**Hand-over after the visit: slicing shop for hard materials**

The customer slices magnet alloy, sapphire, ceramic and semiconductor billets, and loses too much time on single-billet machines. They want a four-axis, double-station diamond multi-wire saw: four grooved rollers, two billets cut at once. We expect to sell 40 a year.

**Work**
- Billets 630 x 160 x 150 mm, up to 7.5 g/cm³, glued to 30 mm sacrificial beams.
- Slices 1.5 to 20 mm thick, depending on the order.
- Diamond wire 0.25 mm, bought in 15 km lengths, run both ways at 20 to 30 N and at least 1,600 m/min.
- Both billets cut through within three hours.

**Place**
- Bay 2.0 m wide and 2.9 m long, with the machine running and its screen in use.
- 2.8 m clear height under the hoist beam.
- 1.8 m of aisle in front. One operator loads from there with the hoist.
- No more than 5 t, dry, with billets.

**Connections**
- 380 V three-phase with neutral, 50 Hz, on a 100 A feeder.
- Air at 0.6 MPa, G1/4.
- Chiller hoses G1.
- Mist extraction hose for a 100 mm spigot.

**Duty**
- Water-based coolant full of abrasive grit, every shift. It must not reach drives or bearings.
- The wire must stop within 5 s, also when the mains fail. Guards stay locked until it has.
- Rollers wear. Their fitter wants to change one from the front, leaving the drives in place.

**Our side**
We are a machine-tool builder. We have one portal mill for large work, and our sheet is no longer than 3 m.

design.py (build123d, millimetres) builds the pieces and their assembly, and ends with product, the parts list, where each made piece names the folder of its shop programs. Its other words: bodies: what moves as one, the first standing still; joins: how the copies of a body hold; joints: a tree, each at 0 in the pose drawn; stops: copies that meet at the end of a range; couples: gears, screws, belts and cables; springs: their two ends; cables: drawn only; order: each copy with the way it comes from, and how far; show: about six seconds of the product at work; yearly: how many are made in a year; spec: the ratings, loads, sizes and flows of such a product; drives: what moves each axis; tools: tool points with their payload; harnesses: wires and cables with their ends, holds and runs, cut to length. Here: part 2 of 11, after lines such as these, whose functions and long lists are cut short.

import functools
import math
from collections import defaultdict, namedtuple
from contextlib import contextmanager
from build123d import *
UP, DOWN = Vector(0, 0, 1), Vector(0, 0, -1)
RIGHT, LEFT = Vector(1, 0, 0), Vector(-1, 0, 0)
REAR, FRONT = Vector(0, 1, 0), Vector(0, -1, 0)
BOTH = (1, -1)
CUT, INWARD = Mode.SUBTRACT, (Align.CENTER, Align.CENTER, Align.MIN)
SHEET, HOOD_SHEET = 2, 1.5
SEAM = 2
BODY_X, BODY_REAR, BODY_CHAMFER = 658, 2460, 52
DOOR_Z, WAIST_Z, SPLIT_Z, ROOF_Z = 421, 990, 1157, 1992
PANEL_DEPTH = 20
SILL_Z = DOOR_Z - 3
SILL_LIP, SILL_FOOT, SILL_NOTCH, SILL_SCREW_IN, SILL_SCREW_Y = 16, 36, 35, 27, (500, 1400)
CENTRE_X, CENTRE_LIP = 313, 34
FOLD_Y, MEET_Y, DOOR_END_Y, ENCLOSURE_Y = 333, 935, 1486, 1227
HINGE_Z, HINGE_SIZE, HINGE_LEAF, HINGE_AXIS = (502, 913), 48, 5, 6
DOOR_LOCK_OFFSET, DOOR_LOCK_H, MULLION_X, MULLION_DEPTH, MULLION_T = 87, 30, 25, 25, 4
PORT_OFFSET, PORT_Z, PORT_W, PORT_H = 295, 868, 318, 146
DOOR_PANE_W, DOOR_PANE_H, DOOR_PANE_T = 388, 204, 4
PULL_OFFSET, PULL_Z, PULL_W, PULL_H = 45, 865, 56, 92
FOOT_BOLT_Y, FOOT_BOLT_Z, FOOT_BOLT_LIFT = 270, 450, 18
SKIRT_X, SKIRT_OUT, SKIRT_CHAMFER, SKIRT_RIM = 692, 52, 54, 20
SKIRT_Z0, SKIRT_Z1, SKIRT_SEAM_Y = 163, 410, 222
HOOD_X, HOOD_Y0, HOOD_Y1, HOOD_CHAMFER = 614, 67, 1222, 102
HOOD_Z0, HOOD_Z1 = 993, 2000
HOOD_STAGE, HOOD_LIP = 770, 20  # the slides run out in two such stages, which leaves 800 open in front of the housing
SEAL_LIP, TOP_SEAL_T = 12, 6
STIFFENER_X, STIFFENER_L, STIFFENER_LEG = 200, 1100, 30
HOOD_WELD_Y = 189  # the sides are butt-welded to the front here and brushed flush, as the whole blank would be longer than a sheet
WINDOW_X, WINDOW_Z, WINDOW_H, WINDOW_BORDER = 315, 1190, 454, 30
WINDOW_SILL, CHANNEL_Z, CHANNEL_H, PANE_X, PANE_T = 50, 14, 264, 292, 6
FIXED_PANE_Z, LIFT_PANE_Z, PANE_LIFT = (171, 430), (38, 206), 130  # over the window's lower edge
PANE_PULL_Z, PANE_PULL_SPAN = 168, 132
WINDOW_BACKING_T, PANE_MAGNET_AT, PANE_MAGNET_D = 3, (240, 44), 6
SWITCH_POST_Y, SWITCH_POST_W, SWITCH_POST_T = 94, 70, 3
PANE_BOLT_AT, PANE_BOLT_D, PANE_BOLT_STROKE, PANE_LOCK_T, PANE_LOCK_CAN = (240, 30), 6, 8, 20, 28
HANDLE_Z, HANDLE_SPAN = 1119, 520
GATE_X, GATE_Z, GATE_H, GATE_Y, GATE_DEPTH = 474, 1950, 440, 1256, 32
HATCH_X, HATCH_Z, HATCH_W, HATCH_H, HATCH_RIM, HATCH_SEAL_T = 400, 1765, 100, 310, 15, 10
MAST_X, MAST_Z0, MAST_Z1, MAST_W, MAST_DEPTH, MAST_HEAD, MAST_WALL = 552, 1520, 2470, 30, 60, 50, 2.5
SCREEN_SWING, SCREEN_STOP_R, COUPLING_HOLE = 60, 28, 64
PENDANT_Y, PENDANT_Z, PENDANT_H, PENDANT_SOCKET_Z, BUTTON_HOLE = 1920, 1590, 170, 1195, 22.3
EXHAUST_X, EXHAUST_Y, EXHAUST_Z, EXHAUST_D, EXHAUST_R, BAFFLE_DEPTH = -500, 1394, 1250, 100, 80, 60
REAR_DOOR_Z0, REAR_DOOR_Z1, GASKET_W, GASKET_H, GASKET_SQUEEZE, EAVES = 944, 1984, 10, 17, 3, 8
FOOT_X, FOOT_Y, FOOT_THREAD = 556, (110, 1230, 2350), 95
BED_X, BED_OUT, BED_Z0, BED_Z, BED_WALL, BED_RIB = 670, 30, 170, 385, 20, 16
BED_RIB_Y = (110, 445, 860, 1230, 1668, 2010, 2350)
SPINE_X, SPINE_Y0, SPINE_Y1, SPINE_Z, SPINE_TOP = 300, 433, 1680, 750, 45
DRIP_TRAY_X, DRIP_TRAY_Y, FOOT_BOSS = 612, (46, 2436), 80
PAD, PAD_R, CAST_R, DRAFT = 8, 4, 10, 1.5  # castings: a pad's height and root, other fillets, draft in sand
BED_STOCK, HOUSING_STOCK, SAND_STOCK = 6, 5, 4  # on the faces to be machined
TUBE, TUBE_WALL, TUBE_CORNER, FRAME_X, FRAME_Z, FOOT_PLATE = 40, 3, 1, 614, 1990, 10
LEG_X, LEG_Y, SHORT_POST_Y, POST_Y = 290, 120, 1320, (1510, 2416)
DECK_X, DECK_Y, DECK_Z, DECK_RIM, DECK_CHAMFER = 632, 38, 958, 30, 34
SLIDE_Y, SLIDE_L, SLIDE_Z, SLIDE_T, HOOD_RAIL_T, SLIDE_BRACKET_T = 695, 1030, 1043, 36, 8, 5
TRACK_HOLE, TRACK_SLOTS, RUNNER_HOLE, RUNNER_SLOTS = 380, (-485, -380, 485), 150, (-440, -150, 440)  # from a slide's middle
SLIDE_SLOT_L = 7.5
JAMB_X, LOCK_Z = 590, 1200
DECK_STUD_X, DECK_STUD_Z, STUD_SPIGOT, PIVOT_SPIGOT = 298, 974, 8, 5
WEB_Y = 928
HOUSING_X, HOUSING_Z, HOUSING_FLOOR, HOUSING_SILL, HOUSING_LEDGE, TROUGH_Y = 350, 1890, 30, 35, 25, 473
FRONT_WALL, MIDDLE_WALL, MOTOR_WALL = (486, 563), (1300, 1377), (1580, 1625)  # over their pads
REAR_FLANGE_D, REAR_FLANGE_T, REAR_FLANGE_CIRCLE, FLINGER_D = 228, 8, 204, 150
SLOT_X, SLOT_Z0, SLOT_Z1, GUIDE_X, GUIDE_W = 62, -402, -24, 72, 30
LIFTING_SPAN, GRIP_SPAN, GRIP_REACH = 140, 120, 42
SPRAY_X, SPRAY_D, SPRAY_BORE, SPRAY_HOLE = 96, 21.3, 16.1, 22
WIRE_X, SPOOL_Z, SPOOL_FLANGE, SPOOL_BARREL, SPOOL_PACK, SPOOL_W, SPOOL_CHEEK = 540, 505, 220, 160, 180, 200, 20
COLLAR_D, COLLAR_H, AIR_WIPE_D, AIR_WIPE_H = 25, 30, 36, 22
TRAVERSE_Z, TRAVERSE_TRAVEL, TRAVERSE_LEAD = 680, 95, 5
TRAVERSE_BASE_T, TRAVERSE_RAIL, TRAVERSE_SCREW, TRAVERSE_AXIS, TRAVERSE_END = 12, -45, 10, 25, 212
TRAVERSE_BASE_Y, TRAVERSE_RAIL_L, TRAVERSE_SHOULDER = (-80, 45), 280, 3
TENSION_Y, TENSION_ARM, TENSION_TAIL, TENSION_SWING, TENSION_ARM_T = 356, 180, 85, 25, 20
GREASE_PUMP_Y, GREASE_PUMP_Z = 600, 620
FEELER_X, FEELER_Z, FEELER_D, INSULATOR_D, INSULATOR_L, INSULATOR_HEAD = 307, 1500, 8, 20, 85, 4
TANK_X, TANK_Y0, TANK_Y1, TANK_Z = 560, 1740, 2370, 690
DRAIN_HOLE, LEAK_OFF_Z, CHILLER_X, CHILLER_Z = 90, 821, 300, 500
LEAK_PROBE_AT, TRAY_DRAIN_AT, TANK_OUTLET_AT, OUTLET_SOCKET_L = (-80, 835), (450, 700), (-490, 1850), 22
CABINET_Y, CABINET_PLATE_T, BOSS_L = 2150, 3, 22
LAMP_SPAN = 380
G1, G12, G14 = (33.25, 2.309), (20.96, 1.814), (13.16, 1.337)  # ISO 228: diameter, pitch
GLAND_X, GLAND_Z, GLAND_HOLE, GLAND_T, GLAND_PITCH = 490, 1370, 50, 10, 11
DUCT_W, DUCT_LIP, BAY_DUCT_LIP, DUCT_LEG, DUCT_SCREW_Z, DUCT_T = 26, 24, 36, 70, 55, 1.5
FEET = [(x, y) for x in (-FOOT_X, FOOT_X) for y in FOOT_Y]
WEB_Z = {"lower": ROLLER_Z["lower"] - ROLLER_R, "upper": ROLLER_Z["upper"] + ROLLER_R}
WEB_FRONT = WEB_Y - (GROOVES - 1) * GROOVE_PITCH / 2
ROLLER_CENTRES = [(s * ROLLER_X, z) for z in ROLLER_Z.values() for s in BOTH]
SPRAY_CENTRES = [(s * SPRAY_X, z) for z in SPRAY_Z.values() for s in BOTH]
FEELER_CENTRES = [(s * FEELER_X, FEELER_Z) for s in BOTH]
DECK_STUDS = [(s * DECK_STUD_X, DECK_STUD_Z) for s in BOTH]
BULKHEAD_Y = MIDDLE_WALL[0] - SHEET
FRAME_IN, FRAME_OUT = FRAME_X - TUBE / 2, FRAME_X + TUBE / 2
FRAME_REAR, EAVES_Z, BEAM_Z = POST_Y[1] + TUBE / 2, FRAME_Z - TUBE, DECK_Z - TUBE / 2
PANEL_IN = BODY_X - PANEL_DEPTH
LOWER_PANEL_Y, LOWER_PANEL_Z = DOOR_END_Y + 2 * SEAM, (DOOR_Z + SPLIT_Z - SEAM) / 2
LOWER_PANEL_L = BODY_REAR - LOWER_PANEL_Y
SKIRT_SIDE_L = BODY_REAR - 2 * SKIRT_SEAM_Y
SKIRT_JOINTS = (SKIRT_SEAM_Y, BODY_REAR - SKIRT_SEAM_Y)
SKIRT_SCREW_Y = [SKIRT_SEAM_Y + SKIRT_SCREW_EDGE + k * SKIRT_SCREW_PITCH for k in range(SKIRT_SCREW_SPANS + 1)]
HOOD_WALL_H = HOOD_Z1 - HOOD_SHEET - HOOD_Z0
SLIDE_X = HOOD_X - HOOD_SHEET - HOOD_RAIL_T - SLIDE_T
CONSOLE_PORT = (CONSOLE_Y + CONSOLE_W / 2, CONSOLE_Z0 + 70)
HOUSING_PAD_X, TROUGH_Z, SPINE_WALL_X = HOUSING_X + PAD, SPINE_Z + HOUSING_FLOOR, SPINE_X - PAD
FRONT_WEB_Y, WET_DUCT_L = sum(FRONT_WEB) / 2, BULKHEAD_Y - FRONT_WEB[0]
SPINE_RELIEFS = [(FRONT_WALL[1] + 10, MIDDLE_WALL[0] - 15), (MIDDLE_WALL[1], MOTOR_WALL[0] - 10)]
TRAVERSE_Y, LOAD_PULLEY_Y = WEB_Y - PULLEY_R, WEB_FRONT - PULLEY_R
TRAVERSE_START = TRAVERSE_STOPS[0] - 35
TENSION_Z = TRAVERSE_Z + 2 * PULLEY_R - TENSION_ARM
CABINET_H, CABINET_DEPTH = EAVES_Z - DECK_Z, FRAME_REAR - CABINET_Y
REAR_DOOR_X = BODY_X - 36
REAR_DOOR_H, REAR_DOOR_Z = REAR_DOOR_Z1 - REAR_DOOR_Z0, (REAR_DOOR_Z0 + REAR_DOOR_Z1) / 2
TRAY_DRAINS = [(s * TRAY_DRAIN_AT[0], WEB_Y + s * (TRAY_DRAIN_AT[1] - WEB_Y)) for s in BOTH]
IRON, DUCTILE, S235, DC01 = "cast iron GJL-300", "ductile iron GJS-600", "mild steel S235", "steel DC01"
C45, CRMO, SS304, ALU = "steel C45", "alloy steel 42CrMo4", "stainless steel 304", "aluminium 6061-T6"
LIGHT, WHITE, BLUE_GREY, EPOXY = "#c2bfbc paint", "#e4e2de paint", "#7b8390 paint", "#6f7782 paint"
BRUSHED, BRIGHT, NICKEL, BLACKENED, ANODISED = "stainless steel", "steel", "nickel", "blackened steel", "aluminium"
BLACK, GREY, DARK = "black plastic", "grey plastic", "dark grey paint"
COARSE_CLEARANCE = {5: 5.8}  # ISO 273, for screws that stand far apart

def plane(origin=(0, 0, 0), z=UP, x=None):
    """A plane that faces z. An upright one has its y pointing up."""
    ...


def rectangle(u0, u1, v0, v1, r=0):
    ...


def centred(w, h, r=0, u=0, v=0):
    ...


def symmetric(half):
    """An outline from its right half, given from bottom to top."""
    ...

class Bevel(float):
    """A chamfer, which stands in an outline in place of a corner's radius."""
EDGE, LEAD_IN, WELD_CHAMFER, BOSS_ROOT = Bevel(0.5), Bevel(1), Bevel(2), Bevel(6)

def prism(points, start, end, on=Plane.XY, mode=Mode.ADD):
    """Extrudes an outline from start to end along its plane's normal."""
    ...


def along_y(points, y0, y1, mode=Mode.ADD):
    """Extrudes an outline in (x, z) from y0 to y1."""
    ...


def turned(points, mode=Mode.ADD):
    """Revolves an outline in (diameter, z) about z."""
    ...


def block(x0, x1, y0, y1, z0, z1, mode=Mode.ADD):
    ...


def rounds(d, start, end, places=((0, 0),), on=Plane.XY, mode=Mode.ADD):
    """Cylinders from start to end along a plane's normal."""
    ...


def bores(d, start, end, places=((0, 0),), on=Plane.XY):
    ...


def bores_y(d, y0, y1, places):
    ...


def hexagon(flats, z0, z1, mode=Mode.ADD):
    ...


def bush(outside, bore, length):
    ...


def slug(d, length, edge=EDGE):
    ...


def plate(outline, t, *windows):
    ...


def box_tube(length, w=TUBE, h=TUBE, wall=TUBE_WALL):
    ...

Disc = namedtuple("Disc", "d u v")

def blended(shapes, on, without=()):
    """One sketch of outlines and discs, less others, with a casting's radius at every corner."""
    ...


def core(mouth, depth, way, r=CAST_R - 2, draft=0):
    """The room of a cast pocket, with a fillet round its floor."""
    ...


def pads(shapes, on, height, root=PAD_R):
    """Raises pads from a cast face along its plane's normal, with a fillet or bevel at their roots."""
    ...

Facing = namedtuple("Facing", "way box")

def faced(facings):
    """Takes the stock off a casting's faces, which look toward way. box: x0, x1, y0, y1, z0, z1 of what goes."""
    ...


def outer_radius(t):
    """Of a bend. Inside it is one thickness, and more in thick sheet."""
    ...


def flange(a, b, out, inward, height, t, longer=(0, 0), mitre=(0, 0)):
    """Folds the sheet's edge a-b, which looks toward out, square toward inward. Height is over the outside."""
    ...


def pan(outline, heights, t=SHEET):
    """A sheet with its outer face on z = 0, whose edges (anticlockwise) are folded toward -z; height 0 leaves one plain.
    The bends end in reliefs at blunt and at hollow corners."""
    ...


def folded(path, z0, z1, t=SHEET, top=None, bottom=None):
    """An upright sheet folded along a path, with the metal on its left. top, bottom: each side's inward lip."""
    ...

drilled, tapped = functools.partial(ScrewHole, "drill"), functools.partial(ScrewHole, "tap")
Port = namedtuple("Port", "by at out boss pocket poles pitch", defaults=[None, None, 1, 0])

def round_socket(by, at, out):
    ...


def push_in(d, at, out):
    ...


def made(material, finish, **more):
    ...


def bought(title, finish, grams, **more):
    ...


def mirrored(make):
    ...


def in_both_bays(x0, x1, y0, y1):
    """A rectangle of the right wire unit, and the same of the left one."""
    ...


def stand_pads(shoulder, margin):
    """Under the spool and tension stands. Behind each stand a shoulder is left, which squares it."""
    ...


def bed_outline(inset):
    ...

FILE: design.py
def bed_casting():
    """A ribbed slab, open below, with a drip tray in its top and a hollow spine under the roller housing"""
    bottom, top, wall_x = BED_Z0 + PAD, BED_Z + BED_STOCK, SPINE_WALL_X
    skirt_x, skirt_y = SKIRT_X - SHEET + BED_STOCK, SKIRT_OUT - SHEET + BED_STOCK
    spine = rectangle(-wall_x, wall_x, SPINE_Y0, SPINE_Y1, CAST_R)
    skirt_pads = [*(centred(2 * skirt_x, 70, v=y) for y in SKIRT_JOINTS), *(centred(2 * skirt_x, 30, v=y) for y in SKIRT_SCREW_Y[1:-1]),
                  rectangle(-45, 45, -skirt_y, BODY_REAR + skirt_y)]
    ribs = [*(centred(2 * BED_X, BED_RIB, v=y) for y in BED_RIB_Y), *(Disc(FOOT_BOSS, x, y) for x, y in FEET),
            *(centred(BED_WALL, 2 * BODY_REAR, 0, s * (wall_x - BED_WALL / 2), BODY_REAR / 2) for s in BOTH)]
    frame_and_tank = [(LEG_X - 75, CENTRE_X + 10, 0, LEG_Y + 42), (FRAME_X - 75, BED_X, POST_Y[0] - 42, POST_Y[0] + 42),
                      (FRAME_X - 75, BED_X, TANK_Y0, BODY_REAR), (160, 220, TANK_Y0, BODY_REAR)]
    lands = [*stand_pads(16, 4), *frame_and_tank, *((-x1, -x0, *y) for x0, x1, *y in frame_and_tank),
             (-BED_X, TANK_OUTLET_AT[0] + 50, TANK_OUTLET_AT[1] - 50, TANK_OUTLET_AT[1] + 50)]
    traverses = in_both_bays(0, 0, TRAVERSE_Y + TRAVERSE_START - 8, TRAVERSE_Y + TRAVERSE_END)
    tray = blended([rectangle(-DRIP_TRAY_X, DRIP_TRAY_X, *DRIP_TRAY_Y)], Plane.XY.offset(top), [spine, *(rectangle(*land) for land in lands)])
    cells = []
    for mouth in blended([bed_outline(BED_WALL)], Plane.XY.offset(bottom), ribs).faces():
        under_spine = abs(mouth.center().X) < wall_x and SPINE_Y0 < mouth.center().Y < SPINE_Y1
        cells.append(core(mouth, (SPINE_Z - SPINE_TOP if under_spine else BED_Z - PAD - BED_WALL) - bottom, UP))
    with BuildPart() as p:
        extrude(blended([bed_outline(0), *skirt_pads], Plane.XY.offset(bottom)), top - bottom, dir=UP)
        prism(spine, top, SPINE_Z + BED_STOCK)
        rounds(FOOT_BOSS - 10, BED_Z0 - BED_STOCK, bottom, FEET)
        for s, (_, _, y0, y1) in zip(BOTH, traverses):
            traverse = rectangle(y0, y1, TRAVERSE_Z + TRAVERSE_BASE_Y[0] - 6, TRAVERSE_Z + TRAVERSE_BASE_Y[1] + 6)
            pump = [centred(140, 90, 0, GREASE_PUMP_Y, GREASE_PUMP_Z)] if s > 0 else []
            pads([traverse, *pump], Plane.YZ.offset(s * wall_x), s * (PAD + BED_STOCK))
        for y0, y1 in SPINE_RELIEFS:  # leave three pads, under the housing's walls
            prism(rectangle(y0, y1, SPINE_Z - PAD, SPINE_Z + 20, PAD_R), -SPINE_X, SPINE_X, Plane.YZ, CUT)
        for y, length in ((730, 170), (1045, 260), (1473, 130)):  # core holes
            prism(centred(400, length, 50, v=y), SPINE_Z - SPINE_TOP, SPINE_Z, mode=CUT)
        prism(centred(170, 196, 20, 2 * WEB_Y - TENSION_Y, TENSION_Z), -SPINE_X, SPINE_X, Plane.YZ, CUT)  # takes a tension motor
        bores(70, -BED_X, BED_X, [(y, 270) for y in (380, BODY_REAR - 340)], Plane.YZ)  # for lifting bars
        bores(60, BED_Z0, top, [TANK_OUTLET_AT])  # passes the tank's outlet
        add([*cells, core(tray, PAD + BED_STOCK, DOWN, PAD_R)], mode=CUT)
    return p.part


def bed_facings():
    x, y0, y1, top = SKIRT_X + 20, -SKIRT_OUT - 20, BODY_REAR + SKIRT_OUT + 20, (BED_Z, BED_Z + 20)
    rim = [(-x, x, y0, LEG_Y + 50), (-x, x, TANK_Y0 - 10, y1), *stand_pads(0, 10)]
    for s in BOTH:
        rim += [(s * (DRIP_TRAY_X - 12), s * x, y0, y1), (s * (FRAME_X - 85), s * x, POST_Y[0] - 60, POST_Y[0] + 60)]
    return [*(Facing(DOWN, (u - 45, u + 45, v - 45, v + 45, BED_Z0 - 20, BED_Z0)) for u, v in FEET),
            Facing(UP, (-SPINE_X, SPINE_X, SPINE_Y0 - 10, SPINE_Y1 + 10, SPINE_Z, SPINE_Z + 20)),
            *(Facing(UP, (*land, *top)) for land in rim),
            *(Facing(RIGHT * s, (s * SPINE_X, s * (SPINE_X + 20), SPINE_Y0, SPINE_Y1, SPOOL_Z, SPINE_Z)) for s in BOTH),
            *(Facing(RIGHT * s, (s * (SKIRT_X - SHEET), s * x, y0, y1, BED_Z0, top[1])) for s in BOTH),
            Facing(FRONT, (-60, 60, y0, SHEET - SKIRT_OUT, BED_Z0, top[1])),
            Facing(REAR, (-60, 60, BODY_REAR + SKIRT_OUT - SHEET, y1, BED_Z0, top[1]))]


@made(IRON, EPOXY, holes=[*(tapped(30, FOOT_THREAD, (x, y, BED_Z0), UP) for x, y in FEET), *(tapped(G1[0], BED_WALL, (x, y, BED_Z - PAD), DOWN) for x, y in TRAY_DRAINS)])
def make_bed():
    with BuildPart() as p:
        add(bed_casting())
        faced(bed_facings())
    return p.part


@made(S235, LIGHT)
def make_frame_post():
    return box_tube(EAVES_Z - BED_Z - FOOT_PLATE)


@made(S235, LIGHT)
def make_frame_short_post():
    return box_tube(EAVES_Z - DECK_Z)


@made(S235, LIGHT)
def make_frame_leg():
    return box_tube(DECK_Z - TUBE - BED_Z - FOOT_PLATE)


@made(S235, LIGHT)
def make_frame_side_beam():
    return box_tube(POST_Y[0] - LEG_Y)


@made(S235, LIGHT)
def make_frame_waist_rail():
    return box_tube(POST_Y[1] - POST_Y[0] - TUBE)


@made(S235, LIGHT)
def make_frame_top_rail():
    return box_tube(POST_Y[1] - SHORT_POST_Y + TUBE)


@made(S235, LIGHT)
def make_frame_cross_beam():
    return box_tube(2 * FRAME_IN)


@made(S235, LIGHT)
def make_frame_foot():
    return plate(rectangle(-TUBE / 2, 65, -32, 32, 4), FOOT_PLATE)


@made(DC01, LIGHT)
def make_skirt_end():
    with BuildPart() as p:
        half = [(SKIRT_X - SKIRT_CHAMFER, 0), (SKIRT_X, SKIRT_CHAMFER), (SKIRT_X, SKIRT_OUT + SKIRT_SEAM_Y - SEAM / 2)]
        folded([(-x, y) for x, y in half[::-1]] + half, 0, SKIRT_Z1 - SKIRT_Z0, top=[SKIRT_RIM] * 5)
    return p.part


@made(DC01, LIGHT)
def make_skirt_side():
    with BuildPart() as p:
        half = (SKIRT_SIDE_L - SEAM) / 2
        folded([(-half, 0), (half, 0)], 0, SKIRT_Z1 - SKIRT_Z0, top=[SKIRT_RIM])
    return p.part


# ================================================================ wet room

@made(SS304, BRUSHED)
def make_deck():
    """The cutting room's floor, which drains into the trough. Sealant beds it on the housing's ledge and against the bulkhead, and shuts its corners. It is drawn upside down."""
    trough_x, wall_x = HOUSING_X - HOUSING_SILL - 5, HOUSING_PAD_X + 1
    half = [(DECK_X - DECK_CHAMFER, DECK_Y), (DECK_X, DECK_Y + DECK_CHAMFER), (DECK_X, BULKHEAD_Y), (trough_x, BULKHEAD_Y),
            (trough_x, FRONT_WALL[1] + 1), (wall_x, FRONT_WALL[1] + 1), (wall_x, FRONT_WALL[0] - 1)]
    with BuildPart() as p:
        pan(symmetric(half), [DECK_RIM] * 3 + [0] * 7 + [DECK_RIM] * 4)
        bores(21, -SHEET, 0, [(-WIRE_X, WEB_FRONT), (WIRE_X, 2 * WEB_Y - WEB_FRONT)])
        bores_y(STUD_SPIGOT + 0.2, DECK_Y, DECK_Y + SHEET, [(x, DECK_Z - z) for x, z in DECK_STUDS])
    return p.part


@made(SS304, BRUSHED)
def make_wire_collar():
    """Keeps coolant out of the wire's hole in the deck."""
    return bush(COLLAR_D, 21, COLLAR_H)


@bought("split ring air wipe, ceramic bore 6, 60 L/min at 0.1 MPa, with a clamp collar of 25", BRUSHED, 130,
        ports={"air": push_in(6, (0, -AIR_WIPE_D / 2, 6), FRONT)})
def make_air_wipe():
    """Blows the slurry back off the wire before it leaves the cutting room."""
    with BuildPart() as p:
        turned([(COLLAR_D, -10), (AIR_WIPE_D, -10), (AIR_WIPE_D, AIR_WIPE_H, Bevel(8)), (10, AIR_WIPE_H), (6, AIR_WIPE_H / 2), (6, 0), (COLLAR_D, 0)])
    return p.part


def round_the_front(x, y, chamfer, inset):
    """From the left side seal round the front of the deck or hood to the right one."""
    corner, end = inset * math.tan(math.pi / 8), ENCLOSURE_Y + SHEET - 10
    half = [(x - chamfer - corner, y + inset), (x - inset, y + chamfer + corner), (x - inset, end)]
    return [(-u, v) for u, v in half[::-1]] + half


@bought("self-adhesive light grey EPDM sponge lip profile with a slip film, 3.5 m, joined at the corners", "#c2bfbc plastic", 450, material="foam")
def make_deck_seal():
    """Reaches from the deck's rim under the hood's lower lip, which slides on it."""
    rim, deck = DECK_Z + DECK_RIM, functools.partial(round_the_front, DECK_X, DECK_Y, DECK_CHAMFER)
    with BuildPart() as p:
        prism(deck(0) + round_the_front(HOOD_X, HOOD_Y0, HOOD_CHAMFER, HOOD_LIP / 2)[::-1], 0, HOOD_Z0 + 2 - rim)
        prism(deck(SHEET) + deck(SHEET + 4)[::-1], -12, 0)
    return p.part


@made(SS304, BRUSHED)
def make_deck_stud():
    with BuildPart() as p:
        turned([(0, -SHEET), (STUD_SPIGOT, -SHEET, EDGE), (STUD_SPIGOT, 0), (16, 0), (16, DECK_Y - SHEET, EDGE), (0, DECK_Y - SHEET)])
    return p.part


@made(SS304, BRUSHED)
def make_bulkhead():
    with BuildPart() as p:
        notch = WEB_Z["lower"] + SLOT_Z1
        prism(symmetric([(SLOT_X, notch), (SLOT_X, DECK_Z), (FRAME_OUT, DECK_Z), (FRAME_OUT, FRAME_Z)]), 0, SHEET)
        prism(rectangle(-SLOT_X, SLOT_X, WEB_Z["upper"] + SLOT_Z0, WEB_Z["upper"] + SLOT_Z1), 0, SHEET, mode=CUT)
        bores(REAR_FLANGE_D + 2, 0, SHEET, ROLLER_CENTRES)
        bores(EXHAUST_D - 2, 0, SHEET, [(EXHAUST_X, EXHAUST_Z)])
        bores(SPRAY_HOLE, 0, SHEET, SPRAY_CENTRES)
        bores(INSULATOR_D + 0.5, 0, SHEET, FEELER_CENTRES)
        bores(GLAND_HOLE, 0, SHEET, [(s * GLAND_X, GLAND_Z) for s in BOTH])
        for s in BOTH:  # hatches to the rear cartridges' lines; nothing runs until the gate has shut them
            prism(centred(HATCH_W, HATCH_H, 20, s * HATCH_X, HATCH_Z), 0, SHEET, mode=CUT)
    return p.part


@made(SS304, BRUSHED)
def make_exhaust_baffle():
    """Keeps thrown coolant out of the exhaust. Mist enters from below and from the side away from the rollers."""
    with BuildPart() as p:
        pan(centred(EXHAUST_D + 20, EXHAUST_D + 44), [0, BAFFLE_DEPTH, BAFFLE_DEPTH, 0])
    return p.part


@bought("stainless duct bend DN 100, 90 degrees, with a flange and a long leg", BRUSHED, 800, material=SS304)
def make_exhaust_bend():
    """Its leg is the spigot for the shop's mist extraction, 250 m3/h, which keeps the cutting room under the hall's pressure."""
    leg = EXHAUST_Y - MIDDLE_WALL[0]
    with BuildPart() as p:
        rounds(EXHAUST_D + 36, 0, 3)
        with BuildLine(Plane.XZ, mode=Mode.PRIVATE) as centre:
            FilletPolyline((0, 0), (0, leg), (SKIRT_X + EXHAUST_X, leg), radius=EXHAUST_R)
        for d, mode in ((EXHAUST_D, Mode.ADD), (EXHAUST_D - 2, CUT)):
            with BuildSketch(mode=Mode.PRIVATE) as mouth:
                Circle(d / 2)
            sweep(mouth.sketch, centre.wire(), mode=mode)
    return p.part


GLAND_WAYS = [((k - (count - 1) / 2) * GLAND_PITCH, v) for count, v in ((3, 10), (4, 0), (3, -10)) for k in range(count)]
LINE_GLAND = "snap-in cable entry plate for a hole of 50, IP68, with ten membranes that are pierced for lines of 3 to 6.5"


def snap_in_round(d, depth, rim, proud):
    """A round bezel on z = 0 with its body through a hole of d, and a barb behind the sheet."""
    turned([(0, -depth), (d - 1, -depth), (d + 1, -SHEET), (d - 0.2, -SHEET), (d - 0.2, 0), (d + 2 * rim, 0), (d + 2 * rim, proud, 1), (0, proud)])


def line_gland():
    """Each line has a way of its own, which grips and seals it."""
    with BuildPart() as p:
        snap_in_round(GLAND_HOLE, GLAND_T, 4, GLAND_T)
    return p.part


@bought(LINE_GLAND, GREY, 30, material="PA6")
def make_right_line_gland():
    return line_gland()


@bought(LINE_GLAND, GREY, 30, material="PA6")
def make_left_line_gland():
    return line_gland()


@made("foam", "black rubber")
def make_hatch_seal():
    """Closed cells under a slip film. The gate's shutter slides over it and squeezes it by 3."""
    return plate(centred(HATCH_W + 2 * HATCH_RIM, HATCH_H + 2 * HATCH_RIM, 20 + HATCH_RIM), HATCH_SEAL_T, centred(HATCH_W, HATCH_H, 20))


@made(SS304, BRUSHED)
def make_jamb():
    with BuildPart() as p:
        depth, half = BULKHEAD_Y - ENCLOSURE_Y - 2 * SHEET, (FRAME_Z - WAIST_Z) / 2
        folded([(-28, depth), (0, depth), (0, 0), (PANEL_IN - 0.5 - JAMB_X, 0)], -half, half)
    return p.part


@made("foam", "black rubber")
def make_side_seal():
    return plate(centred(36, ROOF_Z - HOOD_Z0 - 6), 10)


@made("foam", "black rubber")
def make_top_seal():
    """The lip of the hood's roof squeezes it by a third."""
    return plate(rectangle(-HOOD_X, HOOD_X, SHEET, SEAL_LIP), TOP_SEAL_T)


def slide_slots(places, on, depth):
    """One screw of a slide's member stands in a round hole; slots take up the scatter of the others' distances from it."""
    with BuildSketch(on) as slots, Locations([(u, 0) for u in places]):
        SlotOverall(SLIDE_SLOT_L, COARSE_CLEARANCE[5])
    extrude(slots.sketch, depth, mode=CUT)


@made(SS304, BRUSHED)
def make_slide_bracket():
    with BuildPart() as p:
        t = SLIDE_BRACKET_T
        folded([(-t, SLIDE_Z + 40 - DECK_Z), (-t, 0), (FRAME_X + 12 - SLIDE_X, 0)], -SLIDE_L / 2, SLIDE_L / 2, t)
        slide_slots(TRACK_SLOTS, plane((0, SLIDE_Z - DECK_Z - SHEET, 0), LEFT, UP), t)
    return p.part


def duct(length, lip, tab=0):
    """An open channel for lines, with its long leg on x = 0, and a tab folded in at each end of that leg."""
    tabs = [0, 0, tab] if tab else None
    with BuildPart() as p:
        folded([(-DUCT_W, lip), (-DUCT_W, 0), (0, 0), (0, DUCT_LEG)], -length / 2, length / 2, DUCT_T, tabs, tabs)
    return p.part


@made(SS304, BRUSHED)
def make_wet_duct():
    """Carries the front wall's lines past the web to the bulkhead."""
    return duct(WET_DUCT_L, DUCT_LIP, DUCT_W - 4)


@bought("LED machine lamp 24 V 14 W, IP68, 380 centres", "white plastic", 450, ports={"lead": Port("lead", (12 - LAMP_SPAN / 2, 0, 22), LEFT)})
def make_work_lamp():
    with BuildPart() as p:
        end = LAMP_SPAN / 2 - 12
        prism(centred(LAMP_SPAN + 20, 36, 4), 0, 4)
        prism(rectangle(-18, 18, 3, 40, 12), -end, end, Plane.YZ)
    return p.part


@made(SS304, BRUSHED)
def make_switch_post():
    """Stands on the deck, close behind the shut hood."""
    with BuildPart() as p:
        axis, toe = WINDOW_Z + PANE_BOLT_AT[1] - DECK_Z - SHEET, LEG_Y + TUBE / 2 - SWITCH_POST_Y
        folded([(0, axis + 24), (0, 0), (toe, 0)], -SWITCH_POST_W / 2, SWITCH_POST_W / 2, SWITCH_POST_T)
        bores(PANE_LOCK_CAN + 1, 0, SWITCH_POST_T, [(axis, 0)], Plane.YZ)
    return p.part


PANE_LOCK = "solenoid bolt guard lock 24 V 6 W with coded sensor, locked by spring, 500 N, IP69"


@bought(PANE_LOCK, "yellow plastic", 220, ports={"socket": round_socket("M12 8", (0, 0, -45), DOWN)})
def make_pane_lock():
    """Sees the lifting pane's magnet through the hood's sheet, and shoots its bolt through the window's sill into the pane."""
    with BuildPart() as p:
        prism(centred(SWITCH_POST_W, 36, 3), 0, PANE_LOCK_T)
        rounds(PANE_LOCK_CAN, -45, 0)
        bores(PANE_BOLT_D + 0.1, -10, PANE_LOCK_T)
        bores(12.1, -20 - PANE_BOLT_STROKE, -10)
    return p.part


@bought(PANE_LOCK, BRUSHED, 20)
def make_pane_bolt():
    with BuildPart() as p:
        tip = SWITCH_POST_Y - HOOD_Y0 + 2 * PANE_T + 1
        turned([(0, -20), (12, -20), (12, -10), (PANE_BOLT_D, -10), (PANE_BOLT_D, tip, EDGE), (0, tip)])
    return p.part


# ================================================================ hood

HOOD_SLIDE = "stainless over-extension telescopic ball slide 76 x 36 x 1030, travel 1540, 1500 N a pair"


def slide_channel(back, mouth, floor, s):
    """An outer member, shut at its end s. The lips keep the middle member's ball cage, and stop it at the open end."""
    end, lip = s * SLIDE_L / 2, floor + math.copysign(6, mouth - floor)
    with BuildPart() as p:
        block(-end, end, -38, 38, back, mouth)
        block(-end, end - 10 * s, -20.1, 20.1, floor, mouth, CUT)
        block(20 * s - end, end - 10 * s, -30.1, 30.1, floor, lip, CUT)
    return p.part


@bought(HOOD_SLIDE, BRUSHED, 3900)
def make_slide_track():
    return slide_channel(0, 16, 6, 1)

@bought(HOOD_SLIDE, BRUSHED, 5200)
def make_slide_middle():
    with BuildPart() as p:
        end, cage = SLIDE_L / 2 - 10, 20 - SLIDE_L / 2 + HOOD_STAGE
        block(-end, end, -20, 20, 6.1, 26.9)
        block(cage, end, -30, 30, 6.1, 11.9)
        block(-end, -cage, -30, 30, 21.1, 26.9)
    return p.part


@bought(HOOD_SLIDE, BRUSHED, 3900)
def make_slide_runner():
    with BuildPart() as p:
        add(slide_channel(SLIDE_T, 17, 27, -1))
        slide_slots(RUNNER_SLOTS, Plane.XY, SLIDE_T)
    return p.part


@made(SS304, BRUSHED)
def make_hood_shell():
    with BuildPart() as p:
        half, lips = [(HOOD_X - HOOD_CHAMFER, 0), (HOOD_X, HOOD_CHAMFER), (HOOD_X, HOOD_WELD_Y - HOOD_Y0)], [0, *[HOOD_LIP] * 3, 0]
        folded([(-x, y) for x, y in half[::-1]] + half, 0, HOOD_WALL_H, HOOD_SHEET, lips, lips)
        x, z = WINDOW_X - WINDOW_BORDER - 5, WINDOW_Z + WINDOW_SILL - HOOD_Z0
        along_y(rectangle(-x, x, z, z + 350, 15), 0, HOOD_SHEET, CUT)
    return p.part


@made(SS304, BRUSHED)
def make_hood_side():
    with BuildPart() as p:
        pan(rectangle(0, HOOD_Y1 - HOOD_WELD_Y, -HOOD_WALL_H / 2, HOOD_WALL_H / 2), [HOOD_LIP, 0, HOOD_LIP, 0], HOOD_SHEET)
    return p.part


@made(SS304, BRUSHED)
def make_hood_roof():
    with BuildPart() as p:
        inset = 2 * HOOD_SHEET
        x, c = HOOD_X - inset, HOOD_CHAMFER - 2
        pan(symmetric([(x - c, inset), (x, inset + c), (x, HOOD_Y1 - HOOD_Y0 + inset)]), [0, 0, SEAL_LIP, 0, 0, 0], HOOD_SHEET)
    return p.part


@made(SS304, BRUSHED)
def make_hood_stiffener():
    """Stitch-welded under the roof, which would sag and drum without it"""
    with BuildPart() as p:
        pan(centred(STIFFENER_LEG, STIFFENER_L), [0, STIFFENER_LEG, 0, 0], HOOD_SHEET)
    return p.part


@made(SS304, BRUSHED)
def make_hood_rail():
    return plate(centred(SLIDE_L, 60), HOOD_RAIL_T)


@made(SS304, BRUSHED)
def make_lock_tab():
    return plate(rectangle(0, 58, -45, 45), 3)


@made(SS304, BRUSHED)
def make_lock_backing():
    """Takes the guard lock's screws behind the jamb"""
    return plate(centred(18, 110, 3), 5)


@bought("coded tongue guard lock 24 V 6 W, locked by spring, 2000 N, IP69", "yellow plastic", 500, ports={"socket": round_socket("M12 8", (0, 60, 17), REAR)})
def make_guard_lock():
    with BuildPart() as p:
        prism(centred(40, 120, 3), 0, 34)
        block(-5, 20, -11, 11, 14, 20, CUT)
    return p.part


def lock_tongue(foot, height):
    """A blade on its foot, with the window that the lock's cam takes."""
    with BuildPart() as p:
        prism(foot, 0, height)
        prism(symmetric([(8, height), (8, height + 22, Bevel(3))]), -1.5, 1.5, Plane.YZ)
        prism(centred(8, 8, 1, v=height + 13), -1.5, 1.5, Plane.YZ, CUT)
    return p.part


@bought("coded tongue for the hood's guard lock", BRUSHED, 250)
def make_lock_target():
    return lock_tongue(centred(32, 80, 3), 20)


@made(SS304, BRUSHED)
def make_window_backing():
    """Takes the window's screws and stiffens the shell round the opening"""
    sight = WINDOW_X - WINDOW_BORDER
    inside = rectangle(-sight, sight, WINDOW_SILL - 5, WINDOW_H - WINDOW_BORDER, 12)
    return plate(rectangle(-WINDOW_X, WINDOW_X, 15, WINDOW_H, 5), WINDOW_BACKING_T, inside)


@made("HDPE", BLACK)
def make_window_spacer():
    sight = WINDOW_X - WINDOW_BORDER
    z0, z1 = FIXED_PANE_Z
    inside = symmetric([(sight, WINDOW_SILL, 12), (sight, z0), (PANE_X, z0, 3), (PANE_X, z1, 3)])
    return plate(rectangle(-WINDOW_X, WINDOW_X, 0, WINDOW_H, 3), PANE_T, inside)


@made("PC", "clear")
def make_fixed_pane():
    return plate(rectangle(0.3 - PANE_X, PANE_X - 0.3, FIXED_PANE_Z[0], FIXED_PANE_Z[1] - 0.3, 4), PANE_T)


@made(SS304, BRUSHED)
def make_window_frame():
    sight = WINDOW_X - WINDOW_BORDER
    inside = symmetric([(sight, WINDOW_SILL, 12), (sight, WINDOW_H - WINDOW_BORDER, 2)])
    return plate(rectangle(-WINDOW_X, WINDOW_X, 0, WINDOW_H, 3), HOOD_SHEET, inside)


@made("HDPE", BLACK)
def make_pane_guide():
    """The steps in its legs catch the lifting pane's ears."""
    z0, step = LIFT_PANE_Z[0], LIFT_PANE_Z[0] + 50 + PANE_LIFT
    outside = [(WINDOW_X, CHANNEL_Z, 3), (WINDOW_X, CHANNEL_H, 3)]
    outline = symmetric([*outside, (PANE_X - 4, CHANNEL_H, 2), (PANE_X - 4, step, 1.5), (PANE_X, step, 1.5), (PANE_X, z0, 1.5)])
    return plate(outline, PANE_T, centred(32, 26, 4, *PANE_BOLT_AT))


@bought("coded magnet 6 x 5, sealed", BLACK, 1)
def make_pane_magnet():
    return slug(PANE_MAGNET_D - 0.1, PANE_T - 1)


@made("PC", "clear", holes=[drilled(PANE_MAGNET_D, PANE_T - 1, (*PANE_MAGNET_AT, 0), UP)])
def make_lifting_pane():
    x, (z0, z1) = PANE_X - 0.3, LIFT_PANE_Z
    u, v = PANE_BOLT_AT
    tab = [(u - 12, z0, 2), (u - 12, v - 11, 4), (u + 12, v - 11, 4), (u + 12, z0, 2)]  # for the lock's bolt, behind the channel
    return plate(tab + symmetric([(x, z0, 2), (x, z0 + 50, 1.5), (x - 4, z0 + 50, 1.5), (x - 4, z1, 4)]), PANE_T - 1)


@made(SS304, BRUSHED)
def make_pane_channel():
    sight = WINDOW_X - WINDOW_BORDER - 3
    return plate(symmetric([(WINDOW_X, CHANNEL_Z, 3), (WINDOW_X, CHANNEL_H, 3), (sight, CHANNEL_H, 5), (sight, WINDOW_SILL, 15)]), HOOD_SHEET)


def bow_handle(span, w, reach, post, shoulder):
    with BuildPart() as p:
        outer, inner, under = (span + post) / 2, (span - post) / 2, reach - 0.5 * w
        along_y(symmetric([(inner, under, 0.4 * w), (inner, 0), (outer, 0), (outer, reach, shoulder)]), -w / 2, w / 2)
        fillet([edge for edge in p.faces().filter_by(Axis.Y).edges() if edge.center().Z > 0.1], 0.15 * w)
    return p.part


@bought("bow handle, 132 centres, M4", BLACK, 45)
def make_pane_pull():
    return bow_handle(PANE_PULL_SPAN, 20, 30, 18, 14)


@bought("stainless bow handle, 120 centres, to weld on", BRUSHED, 110, material=SS304)
def make_weld_handle():
    with BuildPart() as p:
        x, z = GRIP_SPAN / 2, GRIP_REACH - 5
        with BuildLine(Plane.XZ, mode=Mode.PRIVATE) as centre:
            FilletPolyline((-x, 0), (-x, z), (x, z), (x, 0), radius=15)
        with BuildSketch(mode=Mode.PRIVATE) as rod, Locations((-x, 0)):
            Circle(5)
        sweep(rod.sketch, centre.wire())
    return p.part


@bought("aluminium bar handle, 520 centres, M8", "#2b3038 paint", 620)
def make_hood_handle():
    return bow_handle(HANDLE_SPAN, 35, 62, 30, 8)


# ================================================================ doors and panels

@made(DC01, LIGHT)
def make_centre_panel():
    with BuildPart() as p:
        x, depth = CENTRE_X - SEAM / 2, LEG_Y + TUBE / 2
        folded([(-x, depth), (-x, 0), (x, 0), (x, depth)], 0, WAIST_Z - BED_Z, top=[0, CENTRE_LIP, 0])
        block(-x, x, CENTRE_LIP + 1, depth, DECK_Z - TUBE - SEAM - BED_Z, WAIST_Z, CUT)  # passes under the deck
    return p.part


def corner_path(y):
    """Round the body's right front corner, from the seam at the centre panel."""
    x = BODY_X - CENTRE_X
    return [(SEAM / 2, 0), (x - BODY_CHAMFER, 0), (x, BODY_CHAMFER), (x, y)]


@made(DC01, LIGHT)
def make_right_corner_door():
    with BuildPart() as p:
        end = FOLD_Y - SEAM / 2
        path = [(SEAM / 2, PANEL_DEPTH), *corner_path(end), (PANEL_IN - CENTRE_X, end)]
        folded(path, 0, WAIST_Z - DOOR_Z, top=[0, CENTRE_LIP, 27, PANEL_DEPTH, 0], bottom=[0, *[PANEL_DEPTH] * 3, 0])
    return p.part


@made(DC01, LIGHT)
def make_left_corner_door():
    return mirrored(make_right_corner_door)


@made(DC01, LIGHT)
def make_right_sill():
    with BuildPart() as p:
        folded(corner_path(LOWER_PANEL_Y - SEAM), 0, SILL_Z - BED_Z, top=[SILL_LIP] * 3, bottom=[SILL_FOOT] * 3)
        block(0, FRAME_OUT + 1 - CENTRE_X, POST_Y[0] - SILL_NOTCH, LOWER_PANEL_Y, 0, SHEET, CUT)  # clears the frame's foot
    return p.part


@made(DC01, LIGHT)
def make_left_sill():
    return mirrored(make_right_sill)


@made(DC01, LIGHT)
def make_rear_sill():
    """Shuts the gap between the bed and the lower side panel."""
    half, end = LOWER_PANEL_L / 2, BODY_X - FRAME_OUT - 1
    notch = BODY_REAR - POST_Y[1] + SILL_NOTCH
    with BuildPart() as p:
        folded([(-half, end), (-half, 0), (half, 0), (half, end)], 0, SILL_Z - BED_Z, top=[0, SILL_LIP, 0], bottom=[0, SILL_FOOT, 0])
        for s in BOTH:  # clear the frame's feet
            block(s * (half - notch), s * half, end, SILL_FOOT, 0, SHEET, CUT)
    return p.part


def door_openings(s):
    """Window and pull, to side s of the seam where the two side doors meet."""
    prism(centred(PORT_W, PORT_H, 12, s * PORT_OFFSET, PORT_Z - DOOR_Z), -SHEET, 0, mode=CUT)
    prism(centred(PULL_W, PULL_H, 4, s * PULL_OFFSET, PULL_Z - DOOR_Z), -SHEET, 0, mode=CUT)


@made(DC01, LIGHT)
def make_right_folding_door():
    with BuildPart() as p:
        pan(rectangle(FOLD_Y + SEAM / 2 - MEET_Y, -SEAM, 0, WAIST_Z - DOOR_Z), PANEL_DEPTH)
        door_openings(-1)
    return p.part


@made(DC01, LIGHT)
def make_left_folding_door():
    return mirrored(make_right_folding_door)


@made(DC01, LIGHT)
def make_right_side_door():
    with BuildPart() as p:
        end, step, waist, top = DOOR_END_Y - MEET_Y, ENCLOSURE_Y - MEET_Y, WAIST_Z - DOOR_Z, SPLIT_Z - SEAM - DOOR_Z
        pan([(SEAM, 0), (end, 0), (end, top), (step, top), (step, waist), (SEAM, waist)], PANEL_DEPTH)
        door_openings(1)
    return p.part


@made(DC01, LIGHT)
def make_left_side_door():
    return mirrored(make_right_side_door)


@made(SS304, BRUSHED)
def make_door_pivot():
    with BuildPart() as p:
        turned([(0, -SHEET), (PIVOT_SPIGOT - 0.1, -SHEET, EDGE), (PIVOT_SPIGOT - 0.1, 0), (12, 0), (12, 3), (5.9, 3), (5.9, 12, LEAD_IN), (0, 12)])
    return p.part


@made(DC01, LIGHT)
def make_lower_side_panel():
    with BuildPart() as p:
        pan(centred(LOWER_PANEL_L, SPLIT_Z - SEAM - DOOR_Z), [PANEL_DEPTH, BODY_X - REAR_DOOR_X - 1, PANEL_DEPTH, PANEL_DEPTH])
    return p.part


@made(DC01, LIGHT)
def make_service_door():
    """Opens the left side on basket, filter, tank drain and air set"""
    with BuildPart() as p:
        add(make_lower_side_panel.__wrapped__())
        prism(centred(PULL_W, PULL_H, 4, LOWER_PANEL_L / 2 - PULL_OFFSET, LOWER_PANEL_Z - PULL_Z), -SHEET, 0, mode=CUT)
    return p.part


def upper_panel(hole):
    y, z = CONSOLE_PORT
    with BuildPart() as p:
        pan(rectangle(0, BODY_REAR - ENCLOSURE_Y, SEAM, ROOF_Z - SPLIT_Z), [PANEL_DEPTH, BODY_X - REAR_DOOR_X - 1, PANEL_DEPTH, PANEL_DEPTH])
        bores(hole, -SHEET, 0, [(y - ENCLOSURE_Y, z - SPLIT_Z)])
    return p.part


@made(DC01, LIGHT)
def make_right_upper_panel():
    with BuildPart() as p:
        add(upper_panel(COUPLING_HOLE))  # takes the console's coupling
        bores(BUTTON_HOLE, -SHEET, 0, [(PENDANT_Y - ENCLOSURE_Y, PENDANT_SOCKET_Z - SPLIT_Z)])
    return p.part


@made(DC01, LIGHT)
def make_left_upper_panel():
    with BuildPart() as p:
        add(upper_panel(BUTTON_HOLE))  # takes a stop button
        with BuildSketch(), Locations((EXHAUST_Y - ENCLOSURE_Y, EXHAUST_Z - SPLIT_Z - 6)):
            SlotCenterToCenter(12, EXHAUST_D + 4, rotation=90)  # passes the exhaust as the panel is lowered onto its pivots
        extrude(amount=-SHEET, mode=CUT)
        mirror(about=Plane.YZ, mode=Mode.REPLACE)
    return p.part


COUPLING_WAYS = {"data": ("M12 4", 14, 14), "supply": ("M12 4", 14, -14), "keypad": ("M12 8", -14, 14), "stop": ("M12 4", -14, -14)}
COUPLING_PORTS = {f"{face} {way}": round_socket(by, (u, v, z), out) for way, (by, u, v) in COUPLING_WAYS.items() for face, z, out in (("inner", 4, UP), ("outer", -10, DOWN))}


@bought("snap-in coupling plate for a hole of 64, with four M12 feed-throughs: D-coded, T-coded, A-coded of 8 and of 4 poles", BLACK, 110, material="PA6", ports=COUPLING_PORTS)
def make_console_coupling():
    """The console's wiring parts from the machine's here"""
    with BuildPart() as p:
        snap_in_round(COUPLING_HOLE, 10, 4, 4)
    return p.part


@made(S235, LIGHT)
def make_panel_boss():
    return slug(20, BOSS_L)


@made(DC01, LIGHT)
def make_roof_strip():
    """Its upturned lip carries the hood's top seal."""
    front, root = ENCLOSURE_Y + SHEET, ENCLOSURE_Y + SHEET + outer_radius(SHEET)
    relief = [(HOOD_X, root), (HOOD_X, root + SHEET), (HOOD_X + SHEET, root + SHEET), (HOOD_X + SHEET, front)]
    y0, y1 = BULKHEAD_Y - MAST_DEPTH - 1, BULKHEAD_Y + 1
    slot = symmetric([(GATE_X, GATE_Y - 4), (GATE_X, y0), (MAST_X + 1, y0), (MAST_X + 1, y1)])
    with BuildPart() as p:
        prism(symmetric([*relief, (PANEL_IN - 1, front), (PANEL_IN - 1, SHORT_POST_Y + 12)]), 0, SHEET)
        prism(slot, 0, SHEET, mode=CUT)
        flange(Vector(-HOOD_X, root), Vector(HOOD_X, root), FRONT, UP, SEAL_LIP, SHEET)
    return p.part


@made(DC01, LIGHT)
def make_roof():
    with BuildPart() as p:
        x, rear = PANEL_IN - 1, BODY_REAR - PANEL_DEPTH - SEAM
        eaves = [(REAR_DOOR_X - 1, rear), (REAR_DOOR_X - 1, BODY_REAR + EAVES, 5)]  # over the cabinet's doors
        prism(symmetric([(x, SHORT_POST_Y + 13), (x, rear), *eaves]), 0, SHEET)
        with BuildSketch(), Locations((0, MOTOR_WALL[1] + 170)), GridLocations(140, 20, 4, 10):
            SlotOverall(120, 8)  # vents over the motors
        extrude(amount=SHEET, mode=CUT)
    return p.part


MAINS_AT, MAIN_SWITCH_AT, AIR_INLET_AT = (-500, 820), (-330, 830), (480, 820)  # seen from behind


@made(DC01, LIGHT)
def make_rear_panel():
    with BuildPart() as p:
        pan(rectangle(1 - REAR_DOOR_X, REAR_DOOR_X - 1, BED_Z + FOOT_PLATE + 1, REAR_DOOR_Z0 - 3), PANEL_DEPTH)
        bores(46, -SHEET, 0, [(s * CHILLER_X, CHILLER_Z) for s in BOTH])
        bores(40.5, -SHEET, 0, [MAINS_AT])
        bores(66, -SHEET, 0, [MAIN_SWITCH_AT])
        bores(BUTTON_HOLE, -SHEET, 0, [AIR_INLET_AT])
    return p.part


FAN_AT, FAN_CUT, DOOR_STUD_X = (310, -280), 292, 520


@made(DC01, LIGHT)
def make_cabinet_door():
    with BuildPart() as p:
        pan(rectangle(SEAM, REAR_DOOR_X - SEAM / 2, -REAR_DOOR_H / 2, REAR_DOOR_H / 2), PANEL_DEPTH)
        prism(centred(PULL_W, PULL_H, 4, PULL_OFFSET), -SHEET, 0, mode=CUT)
        prism(centred(FAN_CUT, FAN_CUT, 4, *FAN_AT), -SHEET, 0, mode=CUT)
    return p.part


@bought("self-adhesive EPDM hollow profile 10 x 17, 3.3 m, joined to a ring", "black rubber", 300, material="rubber EPDM")
def make_cabinet_gasket():
    """Runs round inside the door's rim, and bears on the frame and on the mullion, which stands prouder"""
    x0, x1, y, w, tip = SEAM + SHEET, REAR_DOOR_X - SEAM / 2 - SHEET, REAR_DOOR_H / 2 - SHEET, GASKET_W, -PANEL_DEPTH - GASKET_SQUEEZE
    crest = [(0, tip), (MULLION_X, tip), (MULLION_X + MULLION_T, tip - MULLION_T), (REAR_DOOR_X, tip - MULLION_T)]
    with BuildPart() as p:
        along_y(crest + [(x, z + GASKET_H) for x, z in crest[::-1]], -y, y)
        prism(rectangle(x0, x1, -y, y), 2 * tip, 0, mode=Mode.INTERSECT)
        prism(rectangle(x0 + w, x1 - w, w - y, y - w), 2 * tip, 0, mode=CUT)
    return p.part


@bought("inductive safety switch 24 V, flat 40 x 50 x 12, range 8", "yellow plastic", 60, ports={"lead": Port("lead", (0, -12, 6), FRONT)})
def make_cabinet_switch():
    """Sees the shut cabinet door"""
    return plate(rectangle(-20, 20, -12, 38, 2), 12)


@made("PC", "clear")
def make_door_pane():
    return plate(centred(DOOR_PANE_W, DOOR_PANE_H, 6), DOOR_PANE_T)


@made(DC01, LIGHT)
def make_pane_retainer():
    """Takes the pane's screws and spreads their load"""
    return plate(centred(DOOR_PANE_W, DOOR_PANE_H, 6), SHEET, centred(PORT_W + 16, PORT_H + 16, 12))


@made("aluminium 5052-H32", ANODISED)
def make_data_plate():
    return plate(centred(200, 130, 3), 0.5)


BUTT_HINGE = "butt hinge 48 x 48, die-cast zinc"


@bought(BUTT_HINGE, "#5c5852 paint", 35)
def make_hinge_leaf():
    """Lies on z = 0 toward -x, with the pin along y."""
    with BuildPart() as p:
        half, axis = HINGE_SIZE / 2, [(0, HINGE_AXIS)]
        prism(rectangle(-half, -6.2, -half, half, 2), 0, HINGE_LEAF)
        for s in BOTH:
            block(-8, -1, s * 10, s * half, 0, HINGE_LEAF)
            rounds(11.6, s * 10, s * half, axis, Plane.XZ)
        rounds(5, -half, half, axis, Plane.XZ)
    return p.part


@bought(BUTT_HINGE, "#5c5852 paint", 30)
def make_hinge_wing():
    with BuildPart() as p:
        half, axis = HINGE_SIZE / 2, [(0, HINGE_AXIS)]
        prism(rectangle(6.2, half, -half, half, 2), 0, HINGE_LEAF)
        block(1, 8, -9.9, 9.9, 0.3, HINGE_LEAF)
        rounds(11.6, -9.9, 9.9, axis, Plane.XZ)
        bores(5.1, -half, half, axis, Plane.XZ)
    return p.part


def snap_in(w, h, depth, rim, proud):
    """A bezel on z = 0 with its body through a cut-out w x h, and a barb behind the sheet at top and bottom."""
    prism(centred(w + 2 * rim, h + 2 * rim, 6), 0, proud)
    prism(centred(w - 0.2, h - 0.2, 4), -depth, 0)
    for s in BOTH:
        prism([(s * (h / 2 - 0.5), -SHEET), (s * (h / 2 + 0.6), -SHEET), (s * (h / 2 - 0.5), -SHEET - 6)], -8, 8, Plane.YZ)


@bought("snap-in flush pull 68 x 104", "#a8a5a2 plastic", 30, material="ABS", inside=BLACK)
def make_flush_pull():
    with BuildPart() as p:
        snap_in(PULL_W, PULL_H, 18, 6, 2.5)
        prism(centred(PULL_W - 3.2, PULL_H - 3.2, 3), -16.5, 2.5, mode=CUT)
    return p.part


FOOT_BOLT = "spring foot bolt 8, lift 18"


@bought(FOOT_BOLT, "#77736e paint", 110)
def make_foot_bolt_case():
    with BuildPart() as p:
        prism(centred(48, 44, 3), 0, 3)
        prism(centred(26, 44, 3), 3, 24)
        bores(8.1, -22, 22, [(0, 8)], Plane.XZ)
        block(-6.1, 6.1, -14, -8 + FOOT_BOLT_LIFT, 3, 14.1, CUT)
    return p.part


@bought(FOOT_BOLT, BLACKENED, 50)
def make_foot_bolt():
    with BuildPart() as p:
        rounds(8, -26, 50, [(0, 8)], Plane.XZ)
        block(-6, 6, -14, -8, 3.1, 14)
        rounds(20, -44, -24, [(0, 12)], Plane.XZ)
    return p.part


@bought("magnetic door catch with coded safety switch 24 V", "red plastic", 90, ports={"socket": round_socket("M12 4", (0, -16, 11), FRONT)})
def make_door_switch():
    return plate(rectangle(-35, 35, -16, PANEL_IN - FRAME_X, 2), 22)


@bought("coded magnet for the door catch, self-adhesive", "red plastic", 15)
def make_door_magnet():
    return plate(centred(14, 20, 2), PANEL_DEPTH - SHEET - 1)


@bought("coded tongue guard lock 24 V 6 W, locked by spring, 1000 N, with ball catch", "red plastic", 260,
        ports={"socket": round_socket("M12 8", (0, -16, DOOR_LOCK_H / 2), FRONT)})
def make_door_lock():
    with BuildPart() as p:
        face = PANEL_IN - FRAME_X
        prism(rectangle(-60, 60, -16, face, 2), 0, DOOR_LOCK_H)
        along_y(centred(38, 6, v=DOOR_LOCK_H / 2), face - 25, face, CUT)
    return p.part


@bought("coded tongue for a door's guard lock, to weld on", BRUSHED, 60, material=SS304)
def make_door_tongue():
    return lock_tongue(centred(24, 20, 2), PANEL_DEPTH - SHEET)


CAM_LOCK = "snap-in flush pull with quarter-turn cam lock for a double-bit key"
CAM_Z = -PANEL_DEPTH - MULLION_DEPTH - 1


@bought(CAM_LOCK, BLACK, 70, material="PA6")
def make_cabinet_lock():
    with BuildPart() as p:
        snap_in(PULL_W, PULL_H, 18, 6, 2.5)
        prism(centred(PULL_W - 3.2, PULL_H - 3.2, 3), -16.5, 2.5, mode=CUT)
        rounds(28, CAM_Z + 0.1, 0)
        bores(10.1, CAM_Z, 0)
        bores(18.1, -12, 0)
        block(-9, 2, -9, 2, -36.1, -29.9, CUT)
    return p.part


@bought(CAM_LOCK, "zinc steel", 60)
def make_cabinet_cam():
    with BuildPart() as p:
        turned([(0, CAM_Z), (10, CAM_Z), (10, -12), (18, -12), (18, -9), (5, -9), (5, -1), (0, -1)])
        block(-5.5, 5.5, -1, 1, -9, -2)
        block(-8.5, 0, -2, 2, -36, -30)
        prism(rectangle(-27, 9, -9, 9, 3), CAM_Z - 4, CAM_Z)
    return p.part


@made(S235, LIGHT)
def make_mullion():
    """Both cabinet doors shut on it, and their cams turn behind its legs"""
    with BuildPart() as p:
        x, end = MULLION_X, CABINET_H / 2
        folded([(-x, MULLION_DEPTH), (-x, 0), (x, 0), (x, MULLION_DEPTH)], 6 - end, end - 6, MULLION_T)
        for s in BOTH:
            along_y(symmetric([(12, s * (end - 6)), (12, s * (end + 4)), (x, s * (end + 4)), (x, s * (end + TUBE - 2))]), 0, MULLION_T)
    return p.part


@bought("earth weld stud M6 with a wide flange, nuts, serrated washers and a paint cap", "zinc steel", 10, material=S235, ports={"lug": Port("ring M6", (0, 0, 6), UP)})
def make_door_stud():
    with BuildPart() as p:
        rounds(6, 0, 16)
        rounds(14, 0, 1.5)
        hexagon(10, 1.5, 6)
        hexagon(10, 9, 14)
    return p.part


# ================================================================ lift gate

@made(S235, BLUE_GREY)
def make_right_gate_post():
    return box_tube(MAST_Z1 - 2 - MAST_Z0, MAST_W, MAST_DEPTH, MAST_WALL)


@made(S235, BLUE_GREY)
def make_left_gate_post():
    return mirrored(make_right_gate_post)


@made(S235, BLUE_GREY)
def make_gate_head():
    return box_tube(2 * (MAST_X - MAST_W), MAST_DEPTH, MAST_HEAD, MAST_WALL)


@bought("tube plug 60 x 30", "#7b8390 plastic", 8, material="LDPE")
def make_post_plug():
    with BuildPart() as p:
        prism(centred(MAST_W, MAST_DEPTH, 3.5), 0, 2)
        prism(centred(MAST_W - 4.92, MAST_DEPTH - 4.92, 1), -12, 0)
    return p.part
